**Kick-off: home rehabilitation robot set**

Physiotherapy practices and the firms that lend equipment to patients' homes want one powered trainer for arms, legs and hands. They will buy it from our catalogue as a set of four stations: one with pedals, one with straight handles, one with a forearm handle and one with a pull rope. A powered glove, a rope handle and an ankle strap come with it. We plan on 1,000 sets a year.

What it must do:
- Four people exercise at once. Any attachment goes on any station, without tools.
- Pedals and handles turn both ways at 0 to 60 rpm, helping or resisting with up to 6.8 kg at one handle or pedal.
- The rope pulls with 2 to 10 kg over 1.4 m.
- The glove curls each relaxed finger through at least 60 degrees and opens it again.
- A patient can always push the machine back, and can stop it at once. A power failure must not let it come loose from the table.

Limits:
- It stands on a smooth table or floor, on a flat patch of 300 x 300 mm, with no holes or fixings.
- In use no station is over 550 mm wide or 360 mm high.
- A station weighs at most 7 kg, because patients carry it.
- It runs 12 hours of light use on a charge and recharges within 10 hours from a USB-C supply. There is no mains voltage inside. The battery must pass UN 38.3.
- A phone runs the exercises by 2.4 GHz radio. Our existing phone holder clings to two magnets 44 mm apart.
- Dry rooms, 10 to 35 °C.

The works cost of a set should stay under €3,000.

We assemble, paint and test in house and have a small machine shop. Outside we can call on foundries, forges, moulders of plastic and rubber, sheet-metal and tube shops, gear cutters, powder-metal and printing services, textile cutters, spring makers and board assemblers.

## Design

**What the patient's hand asks of the drive**

6.8 kg is 67 N. On a crank of 89 mm that is 67 x 0.089 = 6.0 N m. The rope's 10 kg is 98 N, and on a drum with the rope at 39 mm it needs 98 x 0.039 = 3.8 N m. One drive rated at 7 N m and 60 rpm therefore serves all four stations.

A bicycle's 170 mm crank would need 11.4 N m. With the strap standing 77 mm above the pedal pin, it would also break the 360 mm height limit. At 89 mm the crank axis can lie 170 mm up. A pedal hanging on end reaches 68 mm below its pin and still clears the table by 12 to 13 mm. Turned right over, its strap at its loosest, 94 mm from the pin, would strike the table, so a weight below the pin keeps the tread up.

**Four equal bodies, two kinds of top**

Four dedicated machines would mean four sets of tools, and patients could not swap exercises. I make one drive body 4,000 times a year and put a crank module or a rope module on it. The output stands upright. The rope drum sits straight on it, and the crank takes it through two mitre gears of 22 teeth. A horizontal output would suit the crank but would need a second interface for the rope.

Three posts, 8 mm across on a 76 mm circle, carry the module. Their angles are uneven, so it fits only one way round. A sprung slider catches their necks and a thumb releases it. Below, three pointed pins on a 22 mm radius enter a disc with twelve countersunk holes. The countersinks are 11.6 mm wide at 11.4 mm spacing, so they run together and a pin always slides into a hole.

No wire crosses this joint. Sensors under the deck read a code magnet in the module and a ring magnet on the crank shaft.

**Staying on the table**

Dead weight would need about 98 / 0.4 = 245 N, or 25 kg, to resist the rope. The limit is 7 kg. A clamp needs a table edge and is no use on a floor. I choose a vacuum cup of 147 mm. Sealing on 142 mm at -60 kPa, it holds 15,800 mm² x 0.06 = 950 N.

The vacuum draws the body down 0.7 mm onto twelve pads at 55 mm radius, which resist about 950 x 0.053 = 50 N m of tipping. The rope, leaving at 185 mm, applies 18 N m. A check valve keeps the vacuum when power fails.

The cup is bonded to an aluminium plate of 12.7 mm. A steel one of 2.7 mm would hold it as well, but the pedals would then pass only 2 mm above the floor. The thick plate lifts the body by 10 mm and leaves the shell as it is, for 0.2 kg more.

**A drive that can be pushed back**

A worm gear would not let the patient push back. A strain-wave reducer of 50:1 would multiply the rotor's inertia by 2,500 and cost too much four times over. Direct drive would need five times the motor's 13 mm stack.

A frameless motor of 85 x 13 mm gives 1.4 N m. One planetary stage (sun 18, planets 36, ring 90 teeth) gives 6:1, so 8.4 N m before losses against the 6.0 needed. At the 12 N m peak each planet takes 2 / (3 x 0.0072) = 93 N from the sun. Torque is read from motor current, which saves a sensor.

The output shaft runs in two 6805 bearings and the rotor in two 6900. A steel plate between gears and motor keeps grease off the windings.

**The crank, out to the grip's end**

For the cross shaft the worst case is 67 N at the end of a straight grip, 138 mm outside the disc. The flats for the arm leave 8 mm of its 12 mm and see 67 x 162 = 10.9 N m, or about 100 MPa. For the crank pin it is an outward pull at the far end of the forearm handle's grip. The handle's groove is 8 mm across and sees up to 67 x 144 = 9.6 N m, or 192 MPa. Both are tempered 42CrMo4.

Closed elliptical discs of 222 x 166 mm hide the arms, so there are no spokes to catch fingers.

Straight handles and pedals turn freely on plastic bores. The forearm handle must not turn, so a steel plate in its collar also takes a 4 mm peg, 18 mm from the pin. Loaded at the far end of its grip, the peg sees 67 x 144 / 18 = 536 N. Handles latch in the pin's inner groove and pedals in the outer. The outer is 2.65 mm wide, too narrow for a handle's 3.2 mm key.

**One layer of rope**

A small drum with several layers would change the force as it unwinds. At 39 mm radius a turn is 245 mm, so 1.4 m takes 5.7 turns. Six turns of 2 mm cord lie side by side in 12.4 mm. A bell-mouthed aluminium eye, black anodised, guides the cord out.

**Fingers moved by air**

Motors on the fingers would be heavy and hard. Each finger gets two bellows in line, tied to a cloth strip that keeps its length, so pressure curls them and vacuum opens them. The long bellows gives about 104 mm² x 0.1 MPa x 9 mm = 0.09 N m, an estimate to be tested. A second pump and two valves in the body feed the glove through one hose.

**Power, stop and radio**

Twelve 18650 cells hold 22.2 x 6.4 = 142 Wh. I buy the pack finished, with its protection board, so that its supplier can bring the UN 38.3 report. The charger takes 15 V from USB-C and charges at 1 A, roughly 7 hours.

The stop button cuts the supply of the motor's gate drivers and of the glove's pump and valves in hardware. A resistor burns the energy that a patient pushes back and the battery can't take. The shell is plastic, so the antenna can sit inside it. Two magnets, 44 mm apart under its roof, hold the phone holder.

**Making 4,000 bodies and 6,000 crank arms**

These numbers pay for tools:
- **Shell:** moulded in ABS with 2.5 mm walls, 0.6 degrees of draft and two slides.
- **Housings:** die cast in aluminium, with bearing seats machined afterwards.
- **Planets, ring gears and crank arms:** pressed and sintered, so their shapes are straight in the pressing direction.
- **Base, cup and carrier plates:** laser-cut flat plate, needing only drill jigs.
- **Shafts, pins and posts:** turned from standard bar.
- **Glove cloth and straps:** die cut; the bellows are blow moulded.

**Assembly and service**

The motor and gear head are closed first. Cup, tray, main board, battery, pumps and valves go on the base plate, and the drive stands over the main board on four 60 mm pillars. The shell drops over everything and is held by two screws from below and by the deck. Leads to the shell are 150 mm longer than their run, so it lifts off. Module lids sit on removable tape over the cap's screws. Three painted plinths display the set and are not part of it.

**Check against the brief**

- **Four users, any attachment on any station, no tools:** met. There is one rope module, so one rope exercise at a time.
- **6.8 kg at 60 rpm:** met when helping, 6.0 N m against 7 rated. Resisting as hard for long returns up to 6.0 x 6.3 = 38 W, too much for the 25 W resistor, so the battery takes it back at about 38 / 22.2 = 1.7 A. With the charger's 1 A that makes 2.7 A, and the pack is bought for 3 A of charge. Near empty, at about 18 V, it would be 3.1 A, so the charger must pause while the drive brakes. Only a full battery leaves it to the resistor, and there the need is missed. Either charging must stop early enough to leave room for this energy, or a resistor and its heat path must be sized for 38 W; that is to be settled before release. Both handles loaded at once would need 11.9 N m, which the motor gives only at its peak and the cup's grip rules out.
- **Rope:** 10 kg and 1.4 m met; the 2 kg minimum is to be tested for friction. At 60 rpm it runs only 0.25 m/s, so pulls are slow.
- **Glove, 60 degrees:** designed for 70; to be tested.
- **Pushing back and stopping:** the gears can be driven backwards and the button cuts the motor's power; how easily and how quickly is to be tested. There is no holding brake, so a raised limb sinks when power goes. A relay on the driver board, fed through the stop button, closes without power and shorts the motor's windings to slow it; how slowly it sinks, how hard it brakes from 60 rpm and how heavy pushing back becomes are to be tested.
- **Hold without power:** to be tested for leakage. Rough surfaces won't hold. The controller runs the drive only while the cup's sensor reads -50 kPa or lower. The cup then still resists 15,800 mm² x 0.05 x 0.053 = 42 N m of tipping, against 2 x 67 x 0.244 = 33 N m from one handle pulled up and the other pushed down. Twisting is the weak spot: at a friction of 0.4 the pads hold only 790 x 0.4 x 0.055 = 17 N m. One handle pushed forward makes 67 x 0.244 = 16 N m, but two pushed opposite ways make 33 N m and can turn the body on the table. So the controller must keep the crank to 6.0 N m, one handle's load. That still leaves only about 1 N m on an assumed friction, and near the crank's dead centres it can't limit a push. A larger cup with its pads further out has to be sized, and how well the rubber really grips is to be tested.
- **Patch of 300 x 300 mm:** met. The body is 170 x 207 mm at its foot. The pedals sweep outside the patch, but on end they pass 170 - 89 - 68 - 0.7 = 12 mm above its level, so the floor there needn't be flat. Nothing higher than that may lie there.
- **Width and height:** width met, 492 mm over the handles. A raised pedal strap stands at 170 + 89 + 77 = 336 mm, and its last hole lifts it by about 17 mm, to 353 mm; how high it really arches is to be measured before the cup's plate is ordered.
- **7 kg:** estimated at 6.2 kg with pedals, which leaves 0.8 kg for the side feet, the larger cup and the stronger crank; to be weighed.
- **12 hours:** to be tested. It holds only up to 142 / 12 = 11.8 W on average; at full load expect about 3 hours.
- **Recharge in 10 hours, radio, UN 38.3:** to be tested.
- **No mains inside:** met.
- **Phone holder:** the 44 mm spacing is met; the magnets' pull through the 2.5 mm roof is to be tested.
- **Dry rooms:** suited; it isn't waterproof. The range of 10 to 35 °C isn't shown: how warm battery, motor and resistor run inside the shell in a room at 35 °C has to be worked out and tested.
- **€3,000:** not costed; quotes for the pieces and the cost of our own work have to be gathered and added up before the tools are ordered. The common body, single gear stage, sintered parts and current sensing serve it.

Three more points remain. On a full battery the hot brake resistor's thermal switch opens in long, hard resistance work, so the software adds up the energy sent to the resistor and reduces the torque before that; the limit is to be set by test. The discs are welded shut, so a worn pin means a new disc. The pedals are not a step: 80 kg on one would bring its pin to about 870 MPa. Someone will still stand there, and that need is missed. Everything from the pin to the latch has to be sized for it, and with a thicker pin the bores and catches of all that goes on it. The body also needs a foot on each side, since 785 N at 120 mm outside the pads makes 94 N m against the cup's 50. How far out and how wide these feet stand, and how the base plate carries them, has to be worked out. They too must stay on the patch of 300 x 300 mm.

The model that follows lacks the stronger crank and latch, the side feet and the larger cup, and they hold up its release, as does the open choice for braking on a full battery.

design.py (build123d, millimetres) builds the pieces and their assembly, and ends with product, the parts list, where each made piece names the folder of its shop programs. Its other words: bodies: what moves as one, the first standing still; joins: how the copies of a body hold; joints: a tree, each at 0 in the pose drawn; stops: copies that meet at the end of a range; couples: gears, screws, belts and cables; springs: their two ends; cables: drawn only; order: each copy with the way it comes from, and how far; show: about six seconds of the product at work; stands: false if it is held, hung or bolted down; mounted: what a wall, door or bench holds; slings: cloth or cord fast to two bodies; yearly: how many are made in a year; spec: the ratings, loads, sizes and flows of such a product; drives: what moves each axis; tools: tool points with their payload. Part 1 of 4:

FILE: design.py
"""UniGym home rehabilitation robot in its four set-ups: pedals, straight handles, forearm handle and rope, with glove, rope handle and ankle strap."""

import math

from build123d import *


# A body's own frame: the table at z = TABLE_Z, the drive axis upright through the origin, the keys toward -y.

# Shell
SHELL_FOOT, SHELL_TOP, SHELL_WALL, SHELL_DRAFT = 6, 146, 2.5, 0.6
FRONT_R, REAR_R, OVAL_Y, OVAL_REACH, FLANK_OFFSET = 71.5, 77.5, 37, 18, 24  # round front, four-arc oval behind it
MOUTH_R = 66  # opening for the light ring
PANEL_W, PANEL_H, PANEL_DROP, PANEL_T, PANEL_SINK, PANEL_BACK = 33, 112, 73, 1, 2.7, 4.3  # drops count from the shell's top
KEY_D, KEY_PITCH, KEY_DROP, KEY_COUNT = 13, 18.5, 33, 4
KEY_DROPS = [KEY_DROP + i * KEY_PITCH for i in range(KEY_COUNT)]
STOP_DROP, STOP_HOLE, STOP_HEAD, STOP_TRAVEL = 113, 16.2, 24, 3
PORT_DROP, PORT_D, PORT_SINK = 9.5, 9.5, 1.3
VENT_D, VENT_COLUMNS, VENT_ROWS, VENT_DX, VENT_DZ, VENT_TOP = 3, 19, 5, 4.9, 5.6, 78.4
USB_Z, USB_W, USB_H = 37, 4, 9.8  # upright slot; the mouth of the USB-C receptacle stands in it, flush with the wall
PILLARS, PILLAR_L, INSERT_SIZE = [(-45, 106.5), (45, 106.5)], 120, (4, 6)  # they tie the roof to the base, one of them under the loop
HOLDER_MAGNETS = [(-22, 98), (22, 98)]  # seats for the phone holder
LOOP_W, LOOP_T, LOOP_BEARING, LOOP_START, LOOP_RUN, LOOP_R, LOOP_TURN, LOOP_TAIL, LOOP_RIVET = 16, 2, 40, 41.5, 35, 15, 145, 13, 9  # a finger loop at the right rear
RING_R, RING_TOP, DECK_R, DECK_TOP, DECK_FLOOR, DECK_WALL, WELL_R = 71, 147.7, 63.5, 148, 117.3, 2.3, 48.1
RING_KEY_R, RING_KEY_SIZE = 65, (5, 2.4)  # at the rear; it clocks the lamp board's sensors to the shell
GASKET_R, GASKET_T, GASKET_Z = (58, 63), 2, SHELL_TOP - 1.4  # foam, squeezed 30%: it takes up the height of the moulded shell

# Base and what stands on it
BASE_Z, BASE_T, BASE_INSET = SHELL_FOOT, 3.42, 1.5
BASE_TOP = BASE_Z + BASE_T
CUP_D, CUP_H, CUP_Y, CUP_WEB, CUP_PLATE_R, CUP_PLATE_T, CUP_PADS, CUP_PAD_R, CUP_SINK = 147, 3.34, 30, 1.5, 63, 12.7, 12, 55, 0.7  # the vacuum draws the body down by CUP_SINK, onto the pads
CUP_TOP = BASE_Z - CUP_PLATE_T
TABLE_Z = CUP_TOP - CUP_H  # the thick cup plate lifts the body, so that the pedals clear the floor
CUP_SCREW_R, CUP_EAR_W, CUP_EARS, TEE_SLOT = 80, 14, (55, 125, 235, 305), (24, 12)  # the screws stand outside the lip, so the tee is the only way into the vacuum
STANDOFF_R, STANDOFF_L, STANDOFF_HEX = 52, 60, 8
TRAY_T, TRAY_INSET, TRAY_FRONT = 1.8, 6, -31
TRAY_TOP = BASE_TOP + TRAY_T
MAIN_BOARD_Z, MAIN_BOARD_Y, MAIN_BOARD_SIZE, BOARD_T = 13.4, -4, (82, 54), 1.6
MAIN_SCREWS = [(x, MAIN_BOARD_Y + y) for x in (-36, 36) for y in (-22, 22)]
BATTERY_Y, BATTERY_Z, BATTERY_SIZE = 68, TRAY_TOP + 1.5, (112, 38, 70)  # twelve 18650 cells, 6S2P
CLAMP_T, CLAMP_W, CLAMP_SCREW_X = 1.21, 20, 67
PUMPS, PUMP_D, PUMP_L, BOOT_WALL, BOOT_H = [(-25, 108), (25, 108)], 24.4, 58, 2, 22
VALVES, VALVE_SIZE = [(-62, y) for y in (3.6, 20.8, 38)], (13, 15, 30)
SPEAKER_AT, SPEAKER_D, SPEAKER_SEAT = (59, 33), 28, 6
RESISTOR_AT, RESISTOR_SIZE, RESISTOR_FOOT, RESISTOR_LUGS, RESISTOR_HOLES = (55, -9), (14.2, 27.3, 14.8), 2, 51, [(-9.9, -9.15), (9.9, 9.15)]  # the HS25 size
CUT_OUT_SIZE = (7.5, 16, 4)  # bimetal switch on the resistor's back
CHARGER_X, CHARGER_Y, CHARGER_Z, CHARGER_SIZE, CHARGER_TONGUE = -3.2, 110.8, TRAY_TOP + 0.5, (38, 128), (1.2, 12)  # it stands on edge between roof and tray
KEY_BOARD_SIZE, KEY_BOARD_DROP = (26, 78), 61
LAMP_BOARD_R, LAMP_BOARD_T, LAMP_BOARD_TOP = (51.2, 64), 1, 141.5

# Where leads and hoses meet the boards, in the body's frame
MAIN_SOCKETS = {"glove valve 1": (-37, -10), "glove valve 2": (-37, -2), "cup valve": (-37, 6), "cup pump": (-26, 19), "glove pump": (26, 19), "speaker": (37, 8), "charger": (37, -2), "lamp": (37, -14),
                "keys": (17, -27), "driver": (-12.7, -27), "antenna": (6, 14), "glove sensor": (27, -14), "cup sensor": (24, 8)}
DRIVER_SOCKETS = {"battery": (31, 0), "motor": (0, 8), "main": (-12.7, -29.5), "stop": (13, -32), "resistor": (28, -17)}
CHARGER_SOCKETS = {"main": (103, 131), "battery": (118, 120)}  # y, z
LAMP_SOCKET, KEY_SOCKET_Z, SOCKET_MID = (50, -29), 55, 2.5

# Drive
MOTOR_FLOOR, STATOR_Z, JOINT_Z, REGISTER_D, REGISTER_H, HOUSING_R = 45.5, 56, 75.3, 89, 3, 47
STATOR_D, STATOR_H, STATOR_BORE, COIL_H, ROTOR_D, ROTOR_BORE = 85, 13, 63, 5.5, 61.8, 51
ROTOR_BEARING, OUTPUT_BEARING, MODULE_BEARING, CRANK_BEARING = (10, 22, 6), (25, 37, 7), (12, 28, 12), (12, 24, 6)  # 6900, 6805, 3001, F6901
ROTOR_BEARING_Z, OUTPUT_BEARING_Z, MODULE_BEARING_Z = 53, 97, 127.3
MAGNET_SIZE, ENCODER_Z, ROTOR_SHAFT_Z, HOLDER_D, STEM_D, STEM_L = (6, 2.5), 46.3, 51, 8, 5, 5  # an aluminium holder keeps the encoder's magnet away from the steel shaft
DRIVER_TOP, DRIVER_R, DRIVER_FLAT, DRIVER_SCREW_R, LEAD_HOLE_Y = 42.8, 40, 29, 34, 35
GROMMET_HOLE, GROMMET_BORE, GROMMET_D, GROMMET_T = 6, 4, 9, 1.5
MODULE, SUN_TEETH, PLANET_TEETH, BACKLASH = 0.8, 18, 36, 0.06
RING_TEETH = SUN_TEETH + 2 * PLANET_TEETH
RATIO, PLANET_R = 1 + RING_TEETH / SUN_TEETH, MODULE * (SUN_TEETH + PLANET_TEETH) / 2
WEAR_T, RING_GEAR_D, RING_GEAR_H, PLANET_PIN, PLANET_HUB = 1.21, 82, 9, 6, 11
WEAR_Z = JOINT_Z + REGISTER_H
GEAR_Z = WEAR_Z + WEAR_T
PLATE_T, CARRIER_Z, CARRIER_SEAT, LUG_TOP = 4.76, 91.5, 20, 81
FLANGE_D, FLANGE_Z, FLANGE_TOP, DRIVE_PIN_R, DRIVE_PIN, DRIVE_PIN_L, DRIVE_PIN_POINT = 53, 114, 119.8, 22, 5, 14, 2.6
PRESS, RING_PRESS = 0.04, 0.1  # hubs are pressed on a knurl; the ring gear is shrunk in and pinned
RING_PIN, RING_PIN_R = 3, 39
ROTOR_SEAT, OUTPUT_SEAT, MODULE_SEAT = (outside - 0.01 for _, outside, _ in (ROTOR_BEARING, OUTPUT_BEARING, MODULE_BEARING))  # M7 in the light-metal housings

# Module interface
POST_D, POST_R, POST_ANGLES, POST_NECK, POST_CONE_Z, POST_HEAD_Z, POST_TOP, POST_HEX = 8, 38, (90, 226, 314), 5.2, 151, 156.5, 166, 9.525
POST_LAND, DECK_SCREW_ANGLES = 1.3, (25, 155, 270)
POST_PILOT_D, POST_PILOT_L, POST_FOOT = 7, 2.5, 11  # a bored seat places each post, and its thread only holds it
POST_THREAD, DECK_THREAD, CASE_THREAD, CAP_THREAD, DOWEL_DEPTH = 12.5, 8, 9, 5, 6  # depths
SPIGOT_R, SPIGOT_Z, CAP_R, CAP_Z, CAP_TOP, CAP_WALL, LID_T, CAP_MOUTH_R = 47.5, 120, 71.5, 148.3, 186, 2.2, 2.5, 45.5
LID_Z, DISH_TOP = CAP_TOP - LID_T, CAP_Z + 2.5
COUPLING_D, COUPLING_Z, COUPLING_HOLES, COUPLING_SINK, COUPLING_SEAT, PILOT_D, PILOT_Z, PILOT_H = 54, 120.5, 12, 11.6, 14, 22, 113, 4
CAP_SCREWS = [(x, y) for x in (-36, 36) for y in (-42, 42)]
LATCH_Z, LATCH_TOP, LATCH_TRAVEL, LATCH_FRONT, GUIDE_D = 153.5, 156.3, 3, -50, 7
BUTTON_W, BUTTON_H = 30, 11
LATCH_SPRING, KEY_SPRING = (5, 0.6, 14), (3, 0.45, 11.5)  # outside, wire, fitted length
CODE_MAGNET_R, CODE_MAGNET_ANGLES = 54, (30, 150)  # crank, rope

# Crank
AXIS_Z, CRANK_R, SHAFT_D, SHAFT_FLAT, SHAFT_BAR, ARM_THREAD = 160, 89, 12, 4, 14.287, 12  # the collar is left at the bar's 9/16 inch
BEVEL_MODULE, BEVEL_TEETH, BEVEL_FRONT, BEVEL_BACK, BEVEL_HUB = 1.5, 22, 10.5, 19.5, 20.7  # from the cones' apex
KEY_SIZE, KEYWAY_SHAFT, KEYWAY_HUB, KEY_AT = (4, 4, 10), 2.5, 1.8, (BEVEL_FRONT + BEVEL_HUB) / 2  # DIN 6885 B, which bears over its whole length
CRANK_MAGNET, CRANK_MAGNET_X, CRANK_SENSOR_ANGLES = (SHAFT_D + 0.05, 17, 5), 56, (-10, 10)  # two sensors under the deck read the crank's angle from this ring
CASE_Z, CASE_TOP, CASE_FOOT, CASE_END, CASE_SCREW_X, CASE_SCREW_Y, BEARING_FLANGE = 140, 181, 4, 41, 13, 26.5, 1.5
CASE_SCREWS = [(x, y) for x in (-CASE_SCREW_X, CASE_SCREW_X) for y in (-CASE_SCREW_Y, CASE_SCREW_Y)]
CASE_DOWELS = [(0, -CASE_SCREW_Y), (0, CASE_SCREW_Y)]
DISC_X, DISC_A, DISC_B, DISC_T, DISC_WALL, DISC_EDGE_R, NECK_DEPTH = 106, 111, 83, 15.8, 2.2, 2, 33
SPIRAL_START, SPIRAL_PITCH, SPIRAL_TURNS, SPIRAL_W, SPIRAL_DEPTH = 8.5, 17, (180, 180, 180, 50), 10, 0.8
ARM_T, ARM_DEPTH, ARM_HUB_R, ARM_TIP_R, ARM_BOSS_D, ARM_BOSS_DEPTH, PEG_BOSS_D = 6.35, 12.8, 14, 10, 19, 24, 10
DISC_SCREWS, DISC_BOSS_D = [(36, 0), (60, 0)], 6  # they hold the disc to its arm
PIN_D, PIN_L, HANDLE_GROOVE, PEDAL_GROOVE, GROOVE_D, PEG_D, PEG_OFFSET, PEG_TOP = 10, 70, 14, 57, 8, 4, 18, 6.7
GROOVE_RADII, PEDAL_GROOVE_W = (1, 0.5), 2.65  # a handle's key is too thick to drop into the pedal's groove
PIN_HEX, PIN_THREAD, PEG_L = 15.875, 11.5, 20

# Rope
ROPE_Z, ROPE_D, ROPE_TRAVEL = 175, 2, 1400
DRUM_R, DRUM_LOW_R, DRUM_HIGH_R, DRUM_W, DRUM_WALL, DRUM_HEX = 38, 44.7, 43.1, 12.4, 1.8, 22.225  # each flange runs within half a rope of the shroud or the lid
GUIDE_W, GUIDE_CORNERS, GUIDE_HEAD, GUIDE_SINK = 15.875, 20.5, 3.5, 0.8
GUIDE_THREAD, GUIDE_STEM, GUIDE_WALL, GUIDE_BORE, GUIDE_BELLS = 8, 7.5, 3, 3.5, (5, 4)  # M8 x 1; the rope slides on the radii of both mouths

# Handles and pedals, in a frame on the crank pin with z = 0 at the disc's face and the button toward -y
COLLAR_R, COLLAR_BORE_R, COLLAR_GAP, COLLAR_END, GRIP_R, GRIP_START, HANDLE_L, CORE_R, CORE_BORE_R = 23, 20.6, 1.5, 22, 16, 30, 140, 13, 10.6
SLIDE_W, SLIDE_T, PEDAL_SLIDE_T, SLIDE_TRAVEL, THUMB_W, THUMB_T, THUMB_R, STOP_SCREW_Y = 16, 3.2, 2.2, 1.5, 22, 7, 25.5, -12
GRIP_END, COLLAR_CHAMFER = HANDLE_L - 1.5, 1
PIN_BORE, INSERT_FLANGE_Z, INSERT_FLANGE_T, INSERT_L = 10.2, 10, 2.2, 46
BOW_RISE, BOW_SPAN, BOW_BEND, BOW_END, BOW_WALL = 85, 178, 34, 38, 2.4
DRIVE_PLATE_Z, DRIVE_PLATE_R, DRIVE_PLATE_W, FORK_W = 1.7, 20.4, 20, 13  # a steel plate takes the peg, and turns both halves of the forearm handle
PEDAL_R, PEDAL_IN, PEDAL_OUT, PEDAL_H, PEDAL_WALL, SOLE_T, PEDAL_BUTTON = 65, 10, 124, 22, 2.4, 3, 30
PEDAL_MID = (PEDAL_IN + PEDAL_OUT) / 2
PEDAL_SCREWS = [(PEDAL_MID + x, y) for x in (-32, 32) for y in (-36, 36)]
BALLAST_X, BALLAST_SIZE = 70.5, (48, 34.925, 15.875)
TREAD_PITCH, TREAD_RIBS = 5, 12
STRAP_W, STRAP_T, STRAP_X, STRAP_TOP, STRAP_TAIL, STRAP_HOLES, STRAP_PITCH, STUD_Z, STUD_D, STUD_SLIT = 24, 2, 19, 76, -41, 5, 11, 11, 5.5, (9.5, 1)

# Glove: x across the hand, z toward the fingertips, the back of the hand toward -y
CLOTH_T, CUFF_X, CUFF_FLAT, CUFF_R, CUFF_H, GLOVE_LEAN = 2, 4, 56, 14, 92, 8
CUFF_LAP, THUMB_HOLE = 44, (56, 86)  # it opens on the palm and closes with hook and loop; heights of the thumb's opening
BELLOWS_D, BELLOWS_NECK, BELLOWS_SPIGOT, BELLOWS_WALL, PLEAT, BAND = 14, 9.5, 4, 0.65, 3, 6.5
SHORT_BELLOWS, LONG_BELLOWS = (bays * (2 * PLEAT + BAND) + 2 * PLEAT for bays in (2, 4))
BRACKET_W, BRACKET_L, FINGER_CAP_L, FINGER_W, FINGER_LOOP_W = 17, 9, 11, 24, 14
CAP_FOOT = (10, 7)  # it stands in a window of the finger's strip, which so takes the bellows' thrust, and carries the loop
KNUCKLE, THUMB_SHIFT = 2 * BRACKET_L + SHORT_BELLOWS, 6  # the thumb's bellows lie along its outer edge
THUMB_TAB_X, THUMB_TAB_W, BUSH_L, AIRWAY_Z = 26, 18, 7, 2 * CLOTH_T + (BRACKET_W - 1) / 2
FINGERS = {"thumb": (-47, 46, -29, SHORT_BELLOWS), "index": (-18, 86, -9, LONG_BELLOWS), "middle": (7, 96, 5, LONG_BELLOWS), "ring": (29, 85, 11, LONG_BELLOWS), "little": (50, 81, 18, SHORT_BELLOWS)}  # root x, z, lean, outer bellows
MANIFOLD_AT, MANIFOLD_SIZE, MANIFOLD_PORTS, HOSE_D, TAP_AT = (18, 37), (72, 36, 15), (-21, -7, 7, 21), 5, (-42, 24)

# Rope handle and ankle strap
BAR_L, BAR_D, BAR_WALL, FOAM_D, WEB_W, WEB_T, WEB_LEAN, WEB_BEND = 135, 26.67, 1.6, 33, 23.4, 1.5, 60, 10
FOAM_WALL, FOAM_L = 3.6, BAR_L - 3  # the foam is stretched 3% onto the tube
ANKLE_R, ANKLE_T, ANKLE_H, BAND_W, RING_WIRE = 32, 4, 68, 36, 3
INNER_TURN, STEP_AT, OUTER_TURN, BAND_END = 222, 135, 270, 300  # it is rolled up: laid out, the cuff is 280 long and the band 410, for ankles of 190 to 280

# Display steps (x0, x1, y0, y1, height) and what stands on them
STEPS = [(-85, 570, -575, -128, 350), (-300, 810, -128, 245, 568), (-198, 685, 245, 610, 831)]
SETUPS = {"pedals": (255, -352, 0, 0), "handles": (0, 0, 1, -90), "forearm": (530, 15, 1, 90), "rope": (280, 342, 2, 0)}  # x, y, step, crank angle
GLOVE_AT, ROPE_HANDLE_AT, ANKLE_AT, FACING = (58, 300), (486, 345), (582, 450), 36

M3_SINK, M4_SINK, M6_SINK = 6.8, 9, 13.5  # seats for ISO 10642 heads
UP = (Align.CENTER, Align.CENTER, Align.MIN)
DOWN = (Align.CENTER, Align.CENTER, Align.MAX)
CUT = Mode.SUBTRACT
FLIP = Rot(180, 0, 0)


def lean(height, degrees):
    return height * math.tan(math.radians(degrees))


def polar(radius, degrees):
    return radius * math.cos(math.radians(degrees)), radius * math.sin(math.radians(degrees))


POSTS = [polar(POST_R, a) for a in POST_ANGLES]
DECK_SCREWS = [polar(POST_R, a) for a in DECK_SCREW_ANGLES]
STANDOFFS = [polar(STANDOFF_R, a) for a in range(45, 360, 90)]
SOUND_HOLES = [(SPEAKER_AT[0] + x, SPEAKER_AT[1] + y) for x, y in (polar(9.5, a) for a in range(-48, 49, 32))]  # the speaker faces down onto them
CUP_SCREWS = [(x, CUP_Y + y) for x, y in (polar(CUP_SCREW_R, a) for a in CUP_EARS)]
DRIVER_SCREWS = [polar(DRIVER_SCREW_R, a) for a in range(30, 360, 120)]
CLAMP_SCREWS = [(-CLAMP_SCREW_X, BATTERY_Y), (CLAMP_SCREW_X, BATTERY_Y)]
RESISTOR_SCREWS = [(RESISTOR_AT[0] + x, RESISTOR_AT[1] + y) for x, y in RESISTOR_HOLES]
CODE_MAGNETS = [polar(CODE_MAGNET_R, a) for a in CODE_MAGNET_ANGLES]
THIRDS = (0, 120, 240)
FRONT = Plane((0, -FRONT_R, SHELL_TOP), (1, 0, 0), (0, *polar(1, 180 - SHELL_DRAFT)))  # the shell's front wall; y runs up it
REAR_Y = OVAL_Y + OVAL_REACH + REAR_R
PILLAR_TOP, CHARGER_MID = BASE_TOP + PILLAR_L, CHARGER_X + BOARD_T / 2


def level(z):
    return Plane.XY.offset(z)


def section(*points):
    """Half section (radius, height) of a round piece."""
    with BuildSketch(Plane.XZ) as half:
        Polygon(*points, align=None)
    return half.sketch


def boss(d, root, tip, draft=1.0, mode=Mode.ADD):
    """A round boss, or a cored hole, d across at the height tip and widening toward root."""
    wide = d / 2 + lean(abs(tip - root), draft)
    with Locations((0, 0, min(root, tip))):
        if draft:
            Cone(*((wide, d / 2) if root < tip else (d / 2, wide)), abs(tip - root), align=UP, mode=mode)
        else:
            Cylinder(d / 2, abs(tip - root), align=UP, mode=mode)


def bore(d, z0, z1):
    boss(d, z0, z1, 0, CUT)


def drilled(d, mouth, end):
    """A blind hole from the height mouth to end, with the drill's point."""
    bore(d, mouth, end)
    point = lean(d / 2, 31)
    with Locations(Pos(0, 0, end) if end > mouth else Pos(0, 0, end) * FLIP):
        Cone(d / 2, 0, point, align=UP, mode=CUT)


def tapped(d, pitch, mouth, end):
    """A blind thread, drilled three pitches deeper."""
    bore(d, mouth, end)
    drilled(d - pitch, mouth, end + math.copysign(3 * pitch, end - mouth))


def lead_in(d, z, size=0.4):
    """The chamfer at the mouth of a bore; size is negative where it opens downward."""
    boss(d, z, z - size, 45, CUT)


def countersunk(d, head, mouth, end):
    """A through hole with a 90 degree seat at the height mouth."""
    bore(d, mouth, end)
    lead_in(d, mouth, math.copysign((head - d) / 2, mouth - end))


def strip(start, heading, legs, thick):
    """Side view of a strap. Each leg of its middle line is a straight, then a turn to the left on an inner radius."""
    with BuildSketch() as side:
        with BuildLine():
            here = Location(start, heading)
            across = lambda place, off: (place * Pos(0, off)).position
            Line(across(here, -thick / 2), across(here, thick / 2))
            for run, turn, radius in legs:
                ahead, centre = here * Pos(run, 0), math.copysign(radius + thick / 2, turn)
                middle, end = (ahead * Pos(0, centre) * Rot(0, 0, a) * Pos(0, -centre) for a in (turn / 2, turn))
                for off in (-thick / 2, thick / 2):
                    if run:
                        Line(across(here, off), across(ahead, off))
                    if turn:
                        ThreePointArc(across(ahead, off), across(middle, off), across(end, off))
                here = end
            Line(across(here, -thick / 2), across(here, thick / 2))
        make_face()
    return side.sketch


def spur(teeth, tip, root, thin):
    """Involute outline with a tooth on +x; tip and root count in modules from the pitch circle."""
    pitch = MODULE * teeth / 2
    base, outer, inner = pitch * math.cos(math.radians(20)), pitch + tip * MODULE, pitch - root * MODULE
    involute = lambda r: math.degrees(math.tan(a := math.acos(min(base / r, 1))) - a)
    half = lambda r: 90 / teeth - math.degrees(thin / 2 / pitch) + involute(pitch) - involute(r)
    start = max(base, inner)
    with BuildLine() as tooth:
        for s in (-1, 1):
            ThreePointArc(*(polar(r, s * half(r)) for r in (start, pitch, outer)))
            if start > inner:
                Line(polar(inner, s * half(start)), polar(start, s * half(start)))
        Line(polar(outer, -half(outer)), polar(outer, half(outer)))
        Line(polar(inner, half(start)), polar(inner, 360 / teeth - half(start)))
    with BuildSketch() as outline:
        add(Face(Wire([edge.rotate(Axis.Z, 360 * i / teeth) for i in range(teeth) for edge in tooth.edges()])))
    return outline.sketch


# ---------------------------------------------------------------- Body

def oval(grow):
    """The rear of the body in plan: four tangent arcs."""
    end_r, flank_r = REAR_R + grow, REAR_R + grow + math.hypot(FLANK_OFFSET, OVAL_REACH)
    x, y = polar(end_r, math.degrees(math.atan2(OVAL_REACH, FLANK_OFFSET)))
    with BuildSketch() as plan:
        with BuildLine():
            for s in (1, -1):
                ThreePointArc((s * x, OVAL_Y - s * (OVAL_REACH + y)), (s * (flank_r - FLANK_OFFSET), OVAL_Y), (s * x, OVAL_Y + s * (OVAL_REACH + y)))
                ThreePointArc((s * x, OVAL_Y + s * (OVAL_REACH + y)), (0, OVAL_Y + s * (OVAL_REACH + end_r)), (-s * x, OVAL_Y + s * (OVAL_REACH + y)))
        make_face()
    return plan.sketch


def swell(z):
    """How far the shell's draft has widened it at this height."""
    return lean(SHELL_TOP - z, SHELL_DRAFT)


def hull(inset, z0, z1):
    """The body's drafted form, inset from its outside."""
    with BuildPart() as form:
        extrude(Pos(0, 0, z0) * oval(swell(z0) - inset), z1 - z0, taper=SHELL_DRAFT)
        boss(2 * (FRONT_R + swell(z1) - inset), z0, z1, SHELL_DRAFT)
    return form.part


def footprint(inset):
    with BuildSketch() as plan:
        add(oval(swell(BASE_TOP) - inset))
        Circle(FRONT_R + swell(BASE_TOP) - inset)
    return plan.sketch


LOOP_MID_R, LOOP_FOOT_R = LOOP_R + LOOP_T / 2, 3
LOOP = Pos(0, OVAL_Y + OVAL_REACH) * Rot(0, 0, -LOOP_BEARING)  # its y runs out through the rear wall
LOOP_WALL_Y = REAR_R + swell(100) + LOOP_T / 2
LOOP_BACK = (LOOP_START + LOOP_RUN + polar(LOOP_MID_R, LOOP_TURN)[1] - LOOP_WALL_Y - (LOOP_FOOT_R + LOOP_T / 2) * (1 - polar(1, LOOP_TURN)[1])) / -polar(1, LOOP_TURN)[0]
LOOP_LEGS = [(LOOP_RUN, -LOOP_TURN, LOOP_R), (LOOP_BACK, LOOP_TURN - 90, LOOP_FOOT_R), (LOOP_TAIL, 0, 0)]
LOOP_LOW_RIVET = SHELL_TOP - LOOP_R + polar(LOOP_MID_R + LOOP_FOOT_R + LOOP_T / 2, LOOP_TURN)[0] - polar(LOOP_BACK, LOOP_TURN)[1] - LOOP_TAIL / 2
LOOP_RIVETS = [Pos(0, LOOP_START + LOOP_RIVET, SHELL_TOP + LOOP_T), Pos(0, LOOP_WALL_Y + LOOP_T / 2 - 0.25, LOOP_LOW_RIVET) * Rot(-90, 0, 0)]
VENTS = [((i - VENT_COLUMNS // 2) * VENT_DX, VENT_TOP - (j + i % 2 / 2) * VENT_DZ) for i in range(VENT_COLUMNS) for j in range(VENT_ROWS)]
REAR = Plane((0, REAR_Y, 0), (-1, 0, 0), (0, 1, 0))


def shell_room(inset):
    """The room in the shell, flat behind the keys."""
    with BuildPart() as room:
        add(hull(inset, SHELL_FOOT - 1, SHELL_TOP - inset))
        split(bisect_by=FRONT.offset(SHELL_WALL - inset - PANEL_BACK), keep=Keep.BOTTOM)
    return room.part


def panel_outline(grow):
    with BuildSketch() as outline:
        with Locations((0, -PANEL_DROP)):
            SlotOverall(PANEL_H + 2 * grow, PANEL_W + 2 * grow, rotation=90)
    return outline.sketch


def ring_key(grow):
    with BuildSketch() as key:
        with Locations((0, RING_KEY_R)):
            SlotOverall(*(size + 2 * grow for size in RING_KEY_SIZE), rotation=90)
    return key.sketch


def moulded_shell():
    roof = SHELL_TOP - SHELL_WALL
    with BuildPart() as shell:
        add(hull(0, SHELL_FOOT, SHELL_TOP))
        chamfer(shell.edges().group_by(Axis.Z)[-1], 0.4)
        add(shell_room(SHELL_WALL), mode=CUT)
        add(hull(BASE_INSET - 0.2, SHELL_FOOT - 1, BASE_TOP), mode=CUT)  # rebate for the base plate
        bore(2 * MOUTH_R, roof - 1, SHELL_TOP)
        extrude(Pos(0, 0, roof) * ring_key(0.15), SHELL_WALL, mode=CUT)
        with Locations(*PILLARS):
            boss(8, roof, PILLAR_TOP, 0.6)
            bore(INSERT_SIZE[0], PILLAR_TOP, PILLAR_TOP + INSERT_SIZE[1])
            boss(3.2, PILLAR_TOP, roof, 0.6, CUT)
        with BuildSketch(level(roof)):  # cheeks for the charger board's upper edge
            with Locations((CHARGER_MID, CHARGER_Y)), GridLocations(BOARD_T + 1.5, 0, 2, 1):
                Rectangle(1.5, CHARGER_SIZE[0] - 10)
        extrude(amount=-9, taper=0.6)
        with Locations(*HOLDER_MAGNETS):
            boss(13.4, roof, roof - 3)
            bore(10.1, roof - 3, roof)
        with Locations(LOOP * LOOP_RIVETS[0]):
            bore(4.2, -6, 0)
        extrude(FRONT.offset(-PANEL_SINK) * panel_outline(0.2), 4, taper=-20, mode=CUT)  # recess for the key panel
        with Locations(FRONT):
            with Locations(*[(0, -drop) for drop in KEY_DROPS]):
                bore(KEY_D + 1, -6, 0)
            with Locations((0, -STOP_DROP)):
                bore(STOP_HOLE, -6, 0)
            with Locations((0, -PORT_DROP)):
                bore(6.2, -6, 0)
                bore(PORT_D + 0.3, -PORT_SINK, 1)
            with Locations((0, -3.4, 0)):
                Box(1.6, 4.4, 1, mode=CUT)  # mark that the module is lined up with
        with Locations(REAR), Locations(*VENTS):
            boss(VENT_D - 0.2, 3, -22, 0.6, CUT)
        with BuildSketch(REAR.offset(-5)):
            with Locations((0, USB_Z)):
                RectangleRounded(USB_W, USB_H, 1)
        extrude(amount=8, mode=CUT)
    return shell.part


def make_shell():
    with BuildPart() as shell:
        add(moulded_shell())
        with Locations(LOOP * LOOP_RIVETS[1]):  # drilled after moulding
            bore(4.2, -6, 0)
    return shell.part


def make_key_panel():
    with BuildPart() as panel:
        extrude(panel_outline(0), PANEL_T)
        with Locations((0, -STOP_DROP)):
            bore(STOP_HOLE, 0, PANEL_T)
        with BuildSketch(level(PANEL_T)):  # the keys' rings are engraved through the sheet's black face into its translucent core, so they light up
            with Locations(*[(0, -drop) for drop in KEY_DROPS]):
                Circle(KEY_D / 2)
                Circle(KEY_D / 2 - 1, mode=CUT)
        extrude(amount=-0.3, mode=CUT)
    return panel.part


SOCKET_L = 13
SOCKET_OUTSIDE = [(1.7, -SOCKET_L), (2.1, 1 - SOCKET_L), (2.1, -8), (2.4, -8), (3, -7.4), (3, 0), (PORT_D / 2, 0), (PORT_D / 2, 1.2), (PORT_D / 2 - 0.3, 1.5)]


def make_glove_socket():
    with BuildPart() as socket:
        revolve(section((0, -SOCKET_L), *SOCKET_OUTSIDE, (0, 1.5)), Axis.Z)
        bore(2, -SOCKET_L, 0)
        drilled(3.5, 1.5, -6)  # takes the glove hose's plug
    return socket.part


def make_carrying_loop():
    with BuildPart() as loop:
        extrude(Plane.YZ * strip((LOOP_START, SHELL_TOP + LOOP_T / 2), 0, LOOP_LEGS, LOOP_T), LOOP_W / 2, both=True)
        with Locations(*LOOP_RIVETS):
            bore(4.2, -LOOP_T, 1)
    return loop.part


def make_light_ring():
    inner, skirt, low = DECK_R + 0.5, MOUTH_R - 0.35, GASKET_Z - 1.6
    with BuildPart() as ring:
        revolve(section((RING_R, SHELL_TOP), (RING_R, RING_TOP - 0.5), (RING_R - 0.5, RING_TOP), (inner, RING_TOP), (inner, GASKET_Z), (57, GASKET_Z), (56.9, LAMP_BOARD_TOP), (58.7, LAMP_BOARD_TOP), (58.8, low), (skirt - 0.45, low), (skirt - 0.05, low + 0.4), (skirt, SHELL_TOP)), Axis.Z)
        extrude(Pos(0, 0, SHELL_TOP) * ring_key(0), LAMP_BOARD_TOP - LAMP_BOARD_T - SHELL_TOP, taper=0.6)
        boss(2 * inner, RING_TOP, GASKET_Z, 1, CUT)
    return ring.part


def make_deck():
    floor, rim = DECK_FLOOR + DECK_WALL, WELL_R + 0.5
    with BuildPart() as deck:
        revolve(section((FLANGE_D / 2 + 1.5, DECK_FLOOR), (WELL_R + DECK_WALL - 1.5, DECK_FLOOR), (WELL_R + DECK_WALL, DECK_FLOOR + 1.5), (rim + DECK_WALL, SHELL_TOP), (DECK_R, SHELL_TOP), (DECK_R, DECK_TOP), (rim + 1, DECK_TOP), (rim, DECK_TOP - 1), (WELL_R, floor + 0.4), (WELL_R - 0.4, floor), (FLANGE_D / 2 + 1.5, floor)), Axis.Z)
        with Locations(*POSTS):
            bore(11.6, DECK_FLOOR, floor)
        with Locations(*DECK_SCREWS):
            countersunk(3.4, M3_SINK, floor, DECK_FLOOR)
    return deck.part


def make_deck_gasket():
    with BuildPart() as gasket:
        Cylinder(GASKET_R[1], GASKET_T, align=UP)
        bore(2 * GASKET_R[0], 0, GASKET_T)
    return gasket.part


def tee_slot():
    """The cup comes off from below, with its tee and hoses."""
    with BuildSketch() as slot:
        with Locations((0, CUP_Y)):
            RectangleRounded(*TEE_SLOT, 3)
    return slot.sketch


def make_base_plate():
    with BuildPart() as plate:
        with BuildSketch(level(BASE_Z)):
            add(footprint(BASE_INSET))
            add(tee_slot(), mode=CUT)
        extrude(amount=BASE_T)
        for d, places in ((3.4, SOUND_HOLES), (3, CUP_SCREWS + MAIN_SCREWS + CLAMP_SCREWS + RESISTOR_SCREWS)):
            with Locations(*places):
                bore(d, BASE_Z, BASE_TOP)
        for d, head, places in ((4.5, M4_SINK, STANDOFFS), (3.4, M3_SINK, PILLARS)):
            with Locations(*places):
                countersunk(d, head, BASE_Z, BASE_TOP)
    return plate.part


def make_suction_cup():
    """Its lip lies at z = 0."""
    r, web = CUP_D / 2, CUP_H - CUP_WEB
    with BuildPart() as cup:
        with Locations((0, CUP_Y)):
            add(revolve(section((3.2, CUP_H), (CUP_PLATE_R, CUP_H), (r - 4, 2.4), (r, 0.9), (r, 0), (r - 2.5, 0), (r - 6, 1.1), (CUP_PLATE_R - 1, web), (3.2, web)), Axis.Z, mode=Mode.PRIVATE))
        with BuildSketch(level(web)):
            with Locations((0, CUP_Y)), PolarLocations(CUP_PAD_R, CUP_PADS):
                RectangleRounded(10, 21, 2)
        extrude(amount=CUP_SINK - web, taper=5)
    return cup.part


def cup_plate_outline():
    with BuildSketch() as outline:
        with Locations((0, CUP_Y)):
            Circle(CUP_PLATE_R)
            with Locations(*[Rot(0, 0, a) * Pos(CUP_SCREW_R - 15, 0) for a in CUP_EARS]):
                SlotCenterToCenter(30, CUP_EAR_W)
    return outline.sketch


def make_cup_plate():
    with BuildPart() as plate:
        extrude(Pos(0, 0, CUP_TOP) * cup_plate_outline(), CUP_PLATE_T)
        with Locations((0, CUP_Y)):
            bore(5, CUP_TOP, BASE_Z)
        with Locations(*CUP_SCREWS):
            countersunk(3.4, M3_SINK, CUP_TOP, BASE_Z)
    return plate.part


def make_tray():
    with BuildPart() as tray:
        with BuildSketch(level(BASE_TOP)):
            add(footprint(TRAY_INSET - 2))
            with Locations((0, TRAY_FRONT)):
                Rectangle(200, 60, align=(Align.CENTER, Align.MAX), mode=CUT)
            with Locations((RESISTOR_AT[0] + 10, RESISTOR_AT[1] - 8)):
                Rectangle(50, 48, mode=CUT)
            with Locations((0, MAIN_BOARD_Y)):
                RectangleRounded(44, 34, 6, mode=CUT)
            add(tee_slot(), mode=CUT)
            with Locations(*STANDOFFS):
                Circle(6, mode=CUT)
            with Locations(*CLAMP_SCREWS, *SOUND_HOLES):
                Circle(1.7, mode=CUT)
            with Locations(*CUP_SCREWS):  # room for the screws' tips
                Circle(2.5, mode=CUT)
        extrude(amount=TRAY_T)
        with Locations(*PILLARS):
            boss(6.6, TRAY_TOP, BASE_TOP, 20, CUT)
        for places, (w, d), high in (([(0, BATTERY_Y)], [v + 0.4 for v in BATTERY_SIZE[:2]], 14), (VALVES, [v + 0.3 for v in VALVE_SIZE[:2]], 10)):
            with BuildSketch(level(TRAY_TOP)):
                with Locations(*places):
                    RectangleRounded(w + 3.8, d + 3.8, 2)
            extrude(amount=high, taper=0.6)
            with BuildSketch(level(TRAY_TOP)):
                with Locations(*places):
                    Rectangle(w, d)
            extrude(amount=high, taper=-0.6, mode=CUT)
        with BuildSketch(level(TRAY_TOP)):  # ribs that carry the battery
            with Locations((0, BATTERY_Y)), GridLocations(0, BATTERY_SIZE[1] / 2, 1, 2):
                Rectangle(BATTERY_SIZE[0] - 12, 1.5)
        extrude(amount=BATTERY_Z - TRAY_TOP, taper=1)
        with Locations(*PUMPS):
            boss(PUMP_D + 2 * BOOT_WALL + 3.2, TRAY_TOP, TRAY_TOP + 16, 0.6)
            boss(PUMP_D + 2 * BOOT_WALL - 0.4, TRAY_TOP + 16, TRAY_TOP, 0.6, CUT)
        with Locations(SPEAKER_AT):
            boss(SPEAKER_D + 1, TRAY_TOP, TRAY_TOP + SPEAKER_SEAT)
            boss(SPEAKER_D - 3.4, TRAY_TOP + SPEAKER_SEAT, TRAY_TOP, 1, CUT)
        with Locations(*MAIN_SCREWS):
            boss(7, TRAY_TOP, MAIN_BOARD_Z)
            boss(3.4, BASE_TOP, MAIN_BOARD_Z, 1, CUT)
        with BuildSketch(level(TRAY_TOP)):  # the charger board drops into this slot, whose end takes the push of the plug
            with Locations((CHARGER_MID, CHARGER_Y - 4.5)):
                Rectangle(BOARD_T + 5.2, CHARGER_SIZE[0] - 2)
        extrude(amount=8, taper=0.6)
        with BuildSketch(level(TRAY_TOP)):
            with Locations((CHARGER_MID, CHARGER_Y)):
                Rectangle(BOARD_T + 0.1, CHARGER_SIZE[0] + 0.1)
        extrude(amount=8, taper=-8, mode=CUT)
    return tray.part


def make_pump_boot():
    r = PUMP_D / 2
    with BuildPart() as boot:
        revolve(section((r - 4, 0), (r + BOOT_WALL - 0.8, 0), (r + BOOT_WALL, 0.8), (r + BOOT_WALL, BOOT_H), (r + 0.3, BOOT_H), (r - 0.65, BOOT_H - 1.5), (r - 0.65, 3), (r - 4, 3)), Axis.Z)
    return boot.part


CLAMP_R, CLAMP_START = 1.5, (-CLAMP_SCREW_X - 6, CLAMP_T / 2)
CLAMP_HALF = BATTERY_SIZE[0] / 2 + 3
CLAMP_RISE = BATTERY_Z - TRAY_TOP + BATTERY_SIZE[2] - 2 * CLAMP_R - CLAMP_T
CLAMP_FOOT = -CLAMP_START[0] - CLAMP_HALF - CLAMP_T - CLAMP_R
CLAMP_LEGS = [(CLAMP_FOOT, 90, CLAMP_R), (CLAMP_RISE, -90, CLAMP_R), (2 * (CLAMP_HALF - CLAMP_R), -90, CLAMP_R), (CLAMP_RISE, 90, CLAMP_R), (CLAMP_FOOT, 0, 0)]


def make_battery_strap():
    with BuildPart() as strap:
        extrude(Plane.XZ * strip(CLAMP_START, 0, CLAMP_LEGS, CLAMP_T), CLAMP_W / 2, both=True)
        with GridLocations(2 * CLAMP_SCREW_X, 0, 2, 1):
            bore(3.4, 0, CLAMP_T)
    return strap.part


def make_main_board():
    with BuildPart() as board:
        with BuildSketch():
            RectangleRounded(*MAIN_BOARD_SIZE, 2)
            with Locations(*[(x, y - MAIN_BOARD_Y) for x, y in MAIN_SCREWS]):
                Circle(1.6, mode=CUT)
        extrude(amount=BOARD_T)
    return board.part


def make_driver_board():
    with BuildPart() as board:
        with BuildSketch():
            Circle(DRIVER_R)
            with Locations((0, DRIVER_FLAT)):
                Rectangle(2 * DRIVER_R, DRIVER_R, align=(Align.CENTER, Align.MIN), mode=CUT)
            with Locations(*DRIVER_SCREWS):
                Circle(1.6, mode=CUT)
        extrude(amount=BOARD_T)
    return board.part


def make_charger_board():
    (wide, high), (out, across) = CHARGER_SIZE, CHARGER_TONGUE
    with BuildPart() as board:
        with BuildSketch():
            RectangleRounded(wide, high, 1)
            with Locations((wide / 2, USB_Z - CHARGER_Z - high / 2)):  # carries the receptacle into the wall
                Trapezoid(across + 2 * out, out, 45, rotation=-90, align=(Align.CENTER, Align.MIN))
        extrude(amount=BOARD_T)
    return board.part


def make_key_board():
    with BuildPart() as board:
        with BuildSketch():
            RectangleRounded(*KEY_BOARD_SIZE, 2)
        extrude(amount=BOARD_T)
    return board.part


def make_lamp_board():
    with BuildPart() as board:
        Cylinder(LAMP_BOARD_R[1], LAMP_BOARD_T, align=UP)
        bore(2 * LAMP_BOARD_R[0], 0, LAMP_BOARD_T)
        extrude(ring_key(0.1), LAMP_BOARD_T, mode=CUT)
    return board.part


# ---------------------------------------------------------------- Drive

LUG_Z, MOTOR_INSIDE, STATOR_SEAT = BASE_TOP + STANDOFF_L, MOTOR_FLOOR + 2.5, STATOR_D + 0.05
ROTOR_BOSS_TOP = ROTOR_BEARING_Z + 2 * ROTOR_BEARING[2]
OUTPUT_BOSS_TOP = OUTPUT_BEARING_Z + 2 * OUTPUT_BEARING[2]
RING_GEAR_TOP, POST_SEAT_Z = GEAR_Z + RING_GEAR_H, DECK_FLOOR - POST_PILOT_L - 0.5


def housing_lugs(root, tip):
    with BuildSketch(level(root)) as lugs:
        with PolarLocations(STANDOFF_R - 2.5, 4, 45):
            SlotCenterToCenter(5, 11)
    extrude(lugs.sketch, abs(tip - root), dir=(0, 0, tip - root), taper=2)


def make_motor_housing():
    seat, floor = STATOR_SEAT / 2, MOTOR_INSIDE
    with BuildPart() as housing:
        boss(2 * HOUSING_R - 2.4, JOINT_Z, MOTOR_FLOOR, 2)
        fillet(housing.edges().sort_by(Axis.Z)[0], 2.5)
        housing_lugs(JOINT_Z, LUG_Z)
        boss(REGISTER_D, JOINT_Z, WEAR_Z, 0)
        chamfer(housing.edges().sort_by(Axis.Z)[-1], 0.4)
        revolve(section((15.8, floor), (40, floor), (41, floor + 1), (41.3, STATOR_Z), (seat, STATOR_Z), (seat, WEAR_Z - 0.4), (seat + 0.4, WEAR_Z), (14.2, WEAR_Z), (14.2, ROTOR_BOSS_TOP), (14.8, floor + 1)), Axis.Z, mode=CUT)
        bore(29, ROTOR_BOSS_TOP, WEAR_Z)
        bore(ROTOR_SEAT, ROTOR_BEARING_Z, ROTOR_BOSS_TOP)
        lead_in(ROTOR_SEAT, ROTOR_BOSS_TOP)
        boss(18.2, ROTOR_BEARING_Z, MOTOR_FLOOR, 3, CUT)
        with Locations((0, LEAD_HOLE_Y)):
            boss(GROMMET_D + 0.6, floor, MOTOR_FLOOR + GROMMET_T, 3, CUT)
            boss(GROMMET_HOLE, floor, MOTOR_FLOOR, 3, CUT)
        with Locations(*DRIVER_SCREWS):
            boss(7, MOTOR_FLOOR, DRIVER_TOP, 3)
            bore(3, DRIVER_TOP, floor)
        with Locations(*STANDOFFS):
            bore(4.5, LUG_Z, JOINT_Z)
    return housing.part


RING_PIN_AT = Pos(-RING_PIN_R, 0, GEAR_Z + RING_GEAR_H / 2) * Rot(0, -90, 0)


def gear_housing_body():
    roof, top, hub = 98, 100.5, OUTPUT_BOSS_TOP + 2
    with BuildPart() as housing:
        revolve(section((0, JOINT_Z), (HOUSING_R, JOINT_Z), (HOUSING_R - 0.5, RING_GEAR_TOP), (43.2, RING_GEAR_TOP + 3), (42.9, top - 1.5), (41.4, top), (23.4, top), (22.4, top + 1), (22, hub), (0, hub)), Axis.Z)
        housing_lugs(JOINT_Z, LUG_TOP)
        with Locations(*POSTS):
            boss(11.5, RING_GEAR_TOP - 0.5, DECK_FLOOR, 1.5)
        with Locations(*DECK_SCREWS):
            boss(6.5, roof, DECK_FLOOR, 1.5)
        with BuildSketch(level(roof)):  # ribs from the hub to the bosses
            with Locations(*[Rot(0, 0, a) * Pos(28, 0) for a in POST_ANGLES + DECK_SCREW_ANGLES]):
                Rectangle(16, 3.2)
        extrude(amount=hub - 1 - roof, taper=2)
        revolve(section((0, JOINT_Z), (REGISTER_D / 2 + 0.425, JOINT_Z), (REGISTER_D / 2 + 0.025, JOINT_Z + 0.4), (REGISTER_D / 2 + 0.025, GEAR_Z), (RING_GEAR_D / 2 + 0.4, GEAR_Z), (RING_GEAR_D / 2, GEAR_Z + 0.4), (RING_GEAR_D / 2, RING_GEAR_TOP), (39.8, RING_GEAR_TOP), (39.4, roof - 1), (38.4, roof), (23, roof), (22, OUTPUT_BEARING_Z), (0, OUTPUT_BEARING_Z)), Axis.Z, mode=CUT)
        bore(OUTPUT_SEAT, OUTPUT_BEARING_Z, OUTPUT_BOSS_TOP)
        lead_in(OUTPUT_SEAT, OUTPUT_BEARING_Z, -0.4)
        boss(33, OUTPUT_BOSS_TOP, hub, 3, CUT)
        with Locations(*POSTS):
            tapped(6, 1, DECK_FLOOR, DECK_FLOOR - POST_THREAD)
            bore(POST_PILOT_D, DECK_FLOOR, POST_SEAT_Z)
        with Locations(*DECK_SCREWS):
            tapped(3, 0.5, DECK_FLOOR, DECK_FLOOR - DECK_THREAD)
        with Locations(*STANDOFFS):
            bore(4.5, JOINT_Z, LUG_TOP)
    return housing.part


def make_gear_housing():
    with BuildPart() as housing:
        add(gear_housing_body())
        with Locations(RING_PIN_AT):
            bore(RING_PIN - 0.02, 0, 10)
    return housing.part


SUN_Z, SUN_R, HUB_Z, HUB_TOP = GEAR_Z + 0.5, MODULE * (SUN_TEETH / 2 + 1), 68.5, 77.5
ROTOR_SHAFT_OUTSIDE = [(4.8, ROTOR_SHAFT_Z), (5, ROTOR_SHAFT_Z + 0.2), (5, ROTOR_BOSS_TOP), (5.8, ROTOR_BOSS_TOP), (5.8, HUB_Z - 1), (6 + PRESS / 2, HUB_Z), (6 + PRESS / 2, SUN_Z)]  # the hub's seat is knurled


def make_rotor_shaft():
    with BuildPart() as shaft:
        revolve(section((0, ROTOR_SHAFT_Z), *ROTOR_SHAFT_OUTSIDE, (0, SUN_Z)), Axis.Z)
        extrude(Pos(0, 0, SUN_Z) * spur(SUN_TEETH, 1, 1.25, BACKLASH), RING_GEAR_TOP - SUN_Z, dir=(0, 0, 1))
        revolve(section((4.8, ROTOR_BEARING_Z - 1.1), (6, ROTOR_BEARING_Z - 1.1), (6, ROTOR_BEARING_Z), (4.8, ROTOR_BEARING_Z)), Axis.Z, mode=CUT)  # DIN 471 groove
        drilled(STEM_D, ROTOR_SHAFT_Z, ROTOR_SHAFT_Z + STEM_L + 0.5)
    return shaft.part


STEM_R, STEM_TOP = STEM_D / 2 - 0.025, ROTOR_SHAFT_Z + STEM_L
HOLDER_OUTSIDE = [(STEM_R - 0.3, STEM_TOP), (STEM_R, STEM_TOP - 0.3), (STEM_R, ROTOR_SHAFT_Z), (HOLDER_D / 2, ROTOR_SHAFT_Z), (HOLDER_D / 2, ENCODER_Z)]


def make_magnet_holder():
    with BuildPart() as holder:
        revolve(section((0, STEM_TOP), *HOLDER_OUTSIDE, (0, ENCODER_Z)), Axis.Z)
        bore(MAGNET_SIZE[0] + 0.1, ENCODER_Z, ENCODER_Z + MAGNET_SIZE[1])
    return holder.part


ROTOR_Z, ROTOR_TOP = STATOR_Z - 2, STATOR_Z + STATOR_H + 2
HUB_OUTSIDE = [(ROTOR_BORE / 2 - 0.5, ROTOR_Z), (ROTOR_BORE / 2 - 0.02, ROTOR_Z + 0.5), (ROTOR_BORE / 2 - 0.02, ROTOR_TOP), (26.5, ROTOR_TOP), (26.5, ROTOR_TOP + 1.5), (10, ROTOR_TOP + 1.5), (10, HUB_TOP - 0.5), (9.5, HUB_TOP)]
HUB_INSIDE = [(6.4, HUB_TOP), (6, HUB_TOP - 0.4), (6, HUB_Z), (22.5, HUB_Z), (22.5, ROTOR_Z)]


def make_rotor_hub():
    with BuildPart() as hub:
        revolve(section(*HUB_OUTSIDE, *HUB_INSIDE), Axis.Z)
    return hub.part


def make_wear_plate():
    with BuildPart() as plate:
        Cylinder(REGISTER_D / 2 - 0.3, WEAR_T, align=UP)
        bore(2 * SUN_R + 2, 0, WEAR_T)
    return plate.part


def ring_gear_gaps():
    return Rot(0, 0, 180 / RING_TEETH) * spur(RING_TEETH, 1.2, 0.9, -BACKLASH)


def ring_gear_rim(stock=0):
    with BuildSketch() as rim:
        Circle((RING_GEAR_D + RING_PRESS) / 2 + stock)
        with Locations((0.2 - RING_PIN_R, 0)):  # groove for the pin
            Rectangle(5, RING_PIN + 0.15, align=(Align.MAX, Align.CENTER), mode=CUT)
    return rim.sketch


def make_ring_gear():
    with BuildPart() as ring:
        extrude(ring_gear_rim(), RING_GEAR_H)
        extrude(ring_gear_gaps(), RING_GEAR_H, dir=(0, 0, 1), mode=CUT)
    return ring.part


PLANET_H, PLANET_L, PLANET_BORE = RING_GEAR_H - 0.6, CARRIER_Z - GEAR_Z - 0.3, PLANET_PIN + 0.03


def make_planet():
    with BuildPart() as planet:
        extrude(spur(PLANET_TEETH, 1, 1.25, BACKLASH), PLANET_H, dir=(0, 0, 1))
        boss(PLANET_HUB, PLANET_H, PLANET_L, 0)
        bore(PLANET_BORE, 0, PLANET_L)
    return planet.part


def carrier_outline():
    with BuildSketch() as outline:
        RegularPolygon(PLANET_R + 16, 3)
        fillet(outline.vertices(), 8)
    return outline.sketch

def make_carrier():
    with BuildPart() as carrier:
        extrude(carrier_outline(), PLATE_T)
        bore(CARRIER_SEAT, 0, PLATE_T)
        with PolarLocations(PLANET_R, 3):
            bore(PLANET_PIN - 0.02, 0, PLATE_T)
    return carrier.part


OUTPUT_OUTSIDE = [(CARRIER_SEAT / 2 - 0.4, CARRIER_Z), (CARRIER_SEAT / 2 + PRESS / 2, CARRIER_Z + 0.5), (CARRIER_SEAT / 2 + PRESS / 2, CARRIER_Z + PLATE_T), (12.1, CARRIER_Z + PLATE_T), (12.5, CARRIER_Z + PLATE_T + 0.4), (12.5, OUTPUT_BOSS_TOP), (14.2, OUTPUT_BOSS_TOP), (14.2, FLANGE_Z), (FLANGE_D / 2, FLANGE_Z), (FLANGE_D / 2, FLANGE_TOP - 0.5), (FLANGE_D / 2 - 0.5, FLANGE_TOP)]  # the carrier's seat is knurled
OUTPUT_INSIDE = [(PILOT_D / 2 + 1.2, FLANGE_TOP), (PILOT_D / 2 + 0.2, FLANGE_TOP - 1), (PILOT_D / 2 + 0.2, PILOT_Z - 0.7), (6, PILOT_Z - 0.7), (6, CARRIER_Z)]


def make_output_shaft():
    with BuildPart() as shaft:
        revolve(section(*OUTPUT_OUTSIDE, *OUTPUT_INSIDE), Axis.Z)
        with PolarLocations(DRIVE_PIN_R, 3):
            bore(DRIVE_PIN - 0.02, FLANGE_Z, FLANGE_TOP)
    return shaft.part


POST_END, POST_PILOT_Z, POST_PILOT_R = DECK_FLOOR - POST_FOOT, DECK_FLOOR - POST_PILOT_L, POST_PILOT_D / 2 - 0.015
POST_OUTSIDE = [(2.4, POST_END), (3, POST_END + 0.6), (3, POST_PILOT_Z - 2), (2.3, POST_PILOT_Z - 2), (2.3, POST_PILOT_Z), (POST_PILOT_R, POST_PILOT_Z), (POST_PILOT_R, DECK_FLOOR),
                (POST_D / 2, DECK_FLOOR), (POST_D / 2, POST_CONE_Z), (POST_NECK / 2, POST_HEAD_Z - POST_LAND), (POST_NECK / 2, POST_HEAD_Z), (POST_D / 2, POST_HEAD_Z), (POST_D / 2, POST_TOP - 3.5)]
POST_NOSE = (1.2, POST_TOP, 3.6)  # tip radius, height, radius of the dome


def make_post():
    with BuildPart() as post:
        with BuildSketch(Plane.XZ):
            with BuildLine():
                Polyline(POST_NOSE[:2], (0, POST_TOP), (0, POST_END), *POST_OUTSIDE)
                RadiusArc(POST_OUTSIDE[-1], POST_NOSE[:2], -POST_NOSE[2])
            make_face()
        revolve(axis=Axis.Z)
        with BuildSketch(level(DECK_FLOOR)):  # the module rests on this hexagon
            RegularPolygon(POST_HEX / 2, 6, major_radius=False)
        extrude(amount=SPIGOT_Z - DECK_FLOOR)
    return post.part


# ---------------------------------------------------------------- What both modules share

MODULE_BOSS_TOP, MODULE_BOSS_R = MODULE_BEARING_Z + MODULE_BEARING[2], MODULE_BEARING[1] / 2 + 3.2
RECESS_R, RECESS_TOP, POST_BORE, GUIDE_TOP, DISH_R = COUPLING_D / 2 + 1, 125.8, POST_D + 0.3, LATCH_TOP + 0.3, CAP_R - CAP_WALL - 0.3
SPRING_Z, GATE_FLAT = (LATCH_Z + LATCH_TOP) / 2, DISH_R - 0.6
SPRING_SEAT = LATCH_FRONT - LATCH_SPRING[2]
PIN_TRACK_TOP = FLANGE_Z + DRIVE_PIN_L + 0.6  # the drive pins' points run in a groove
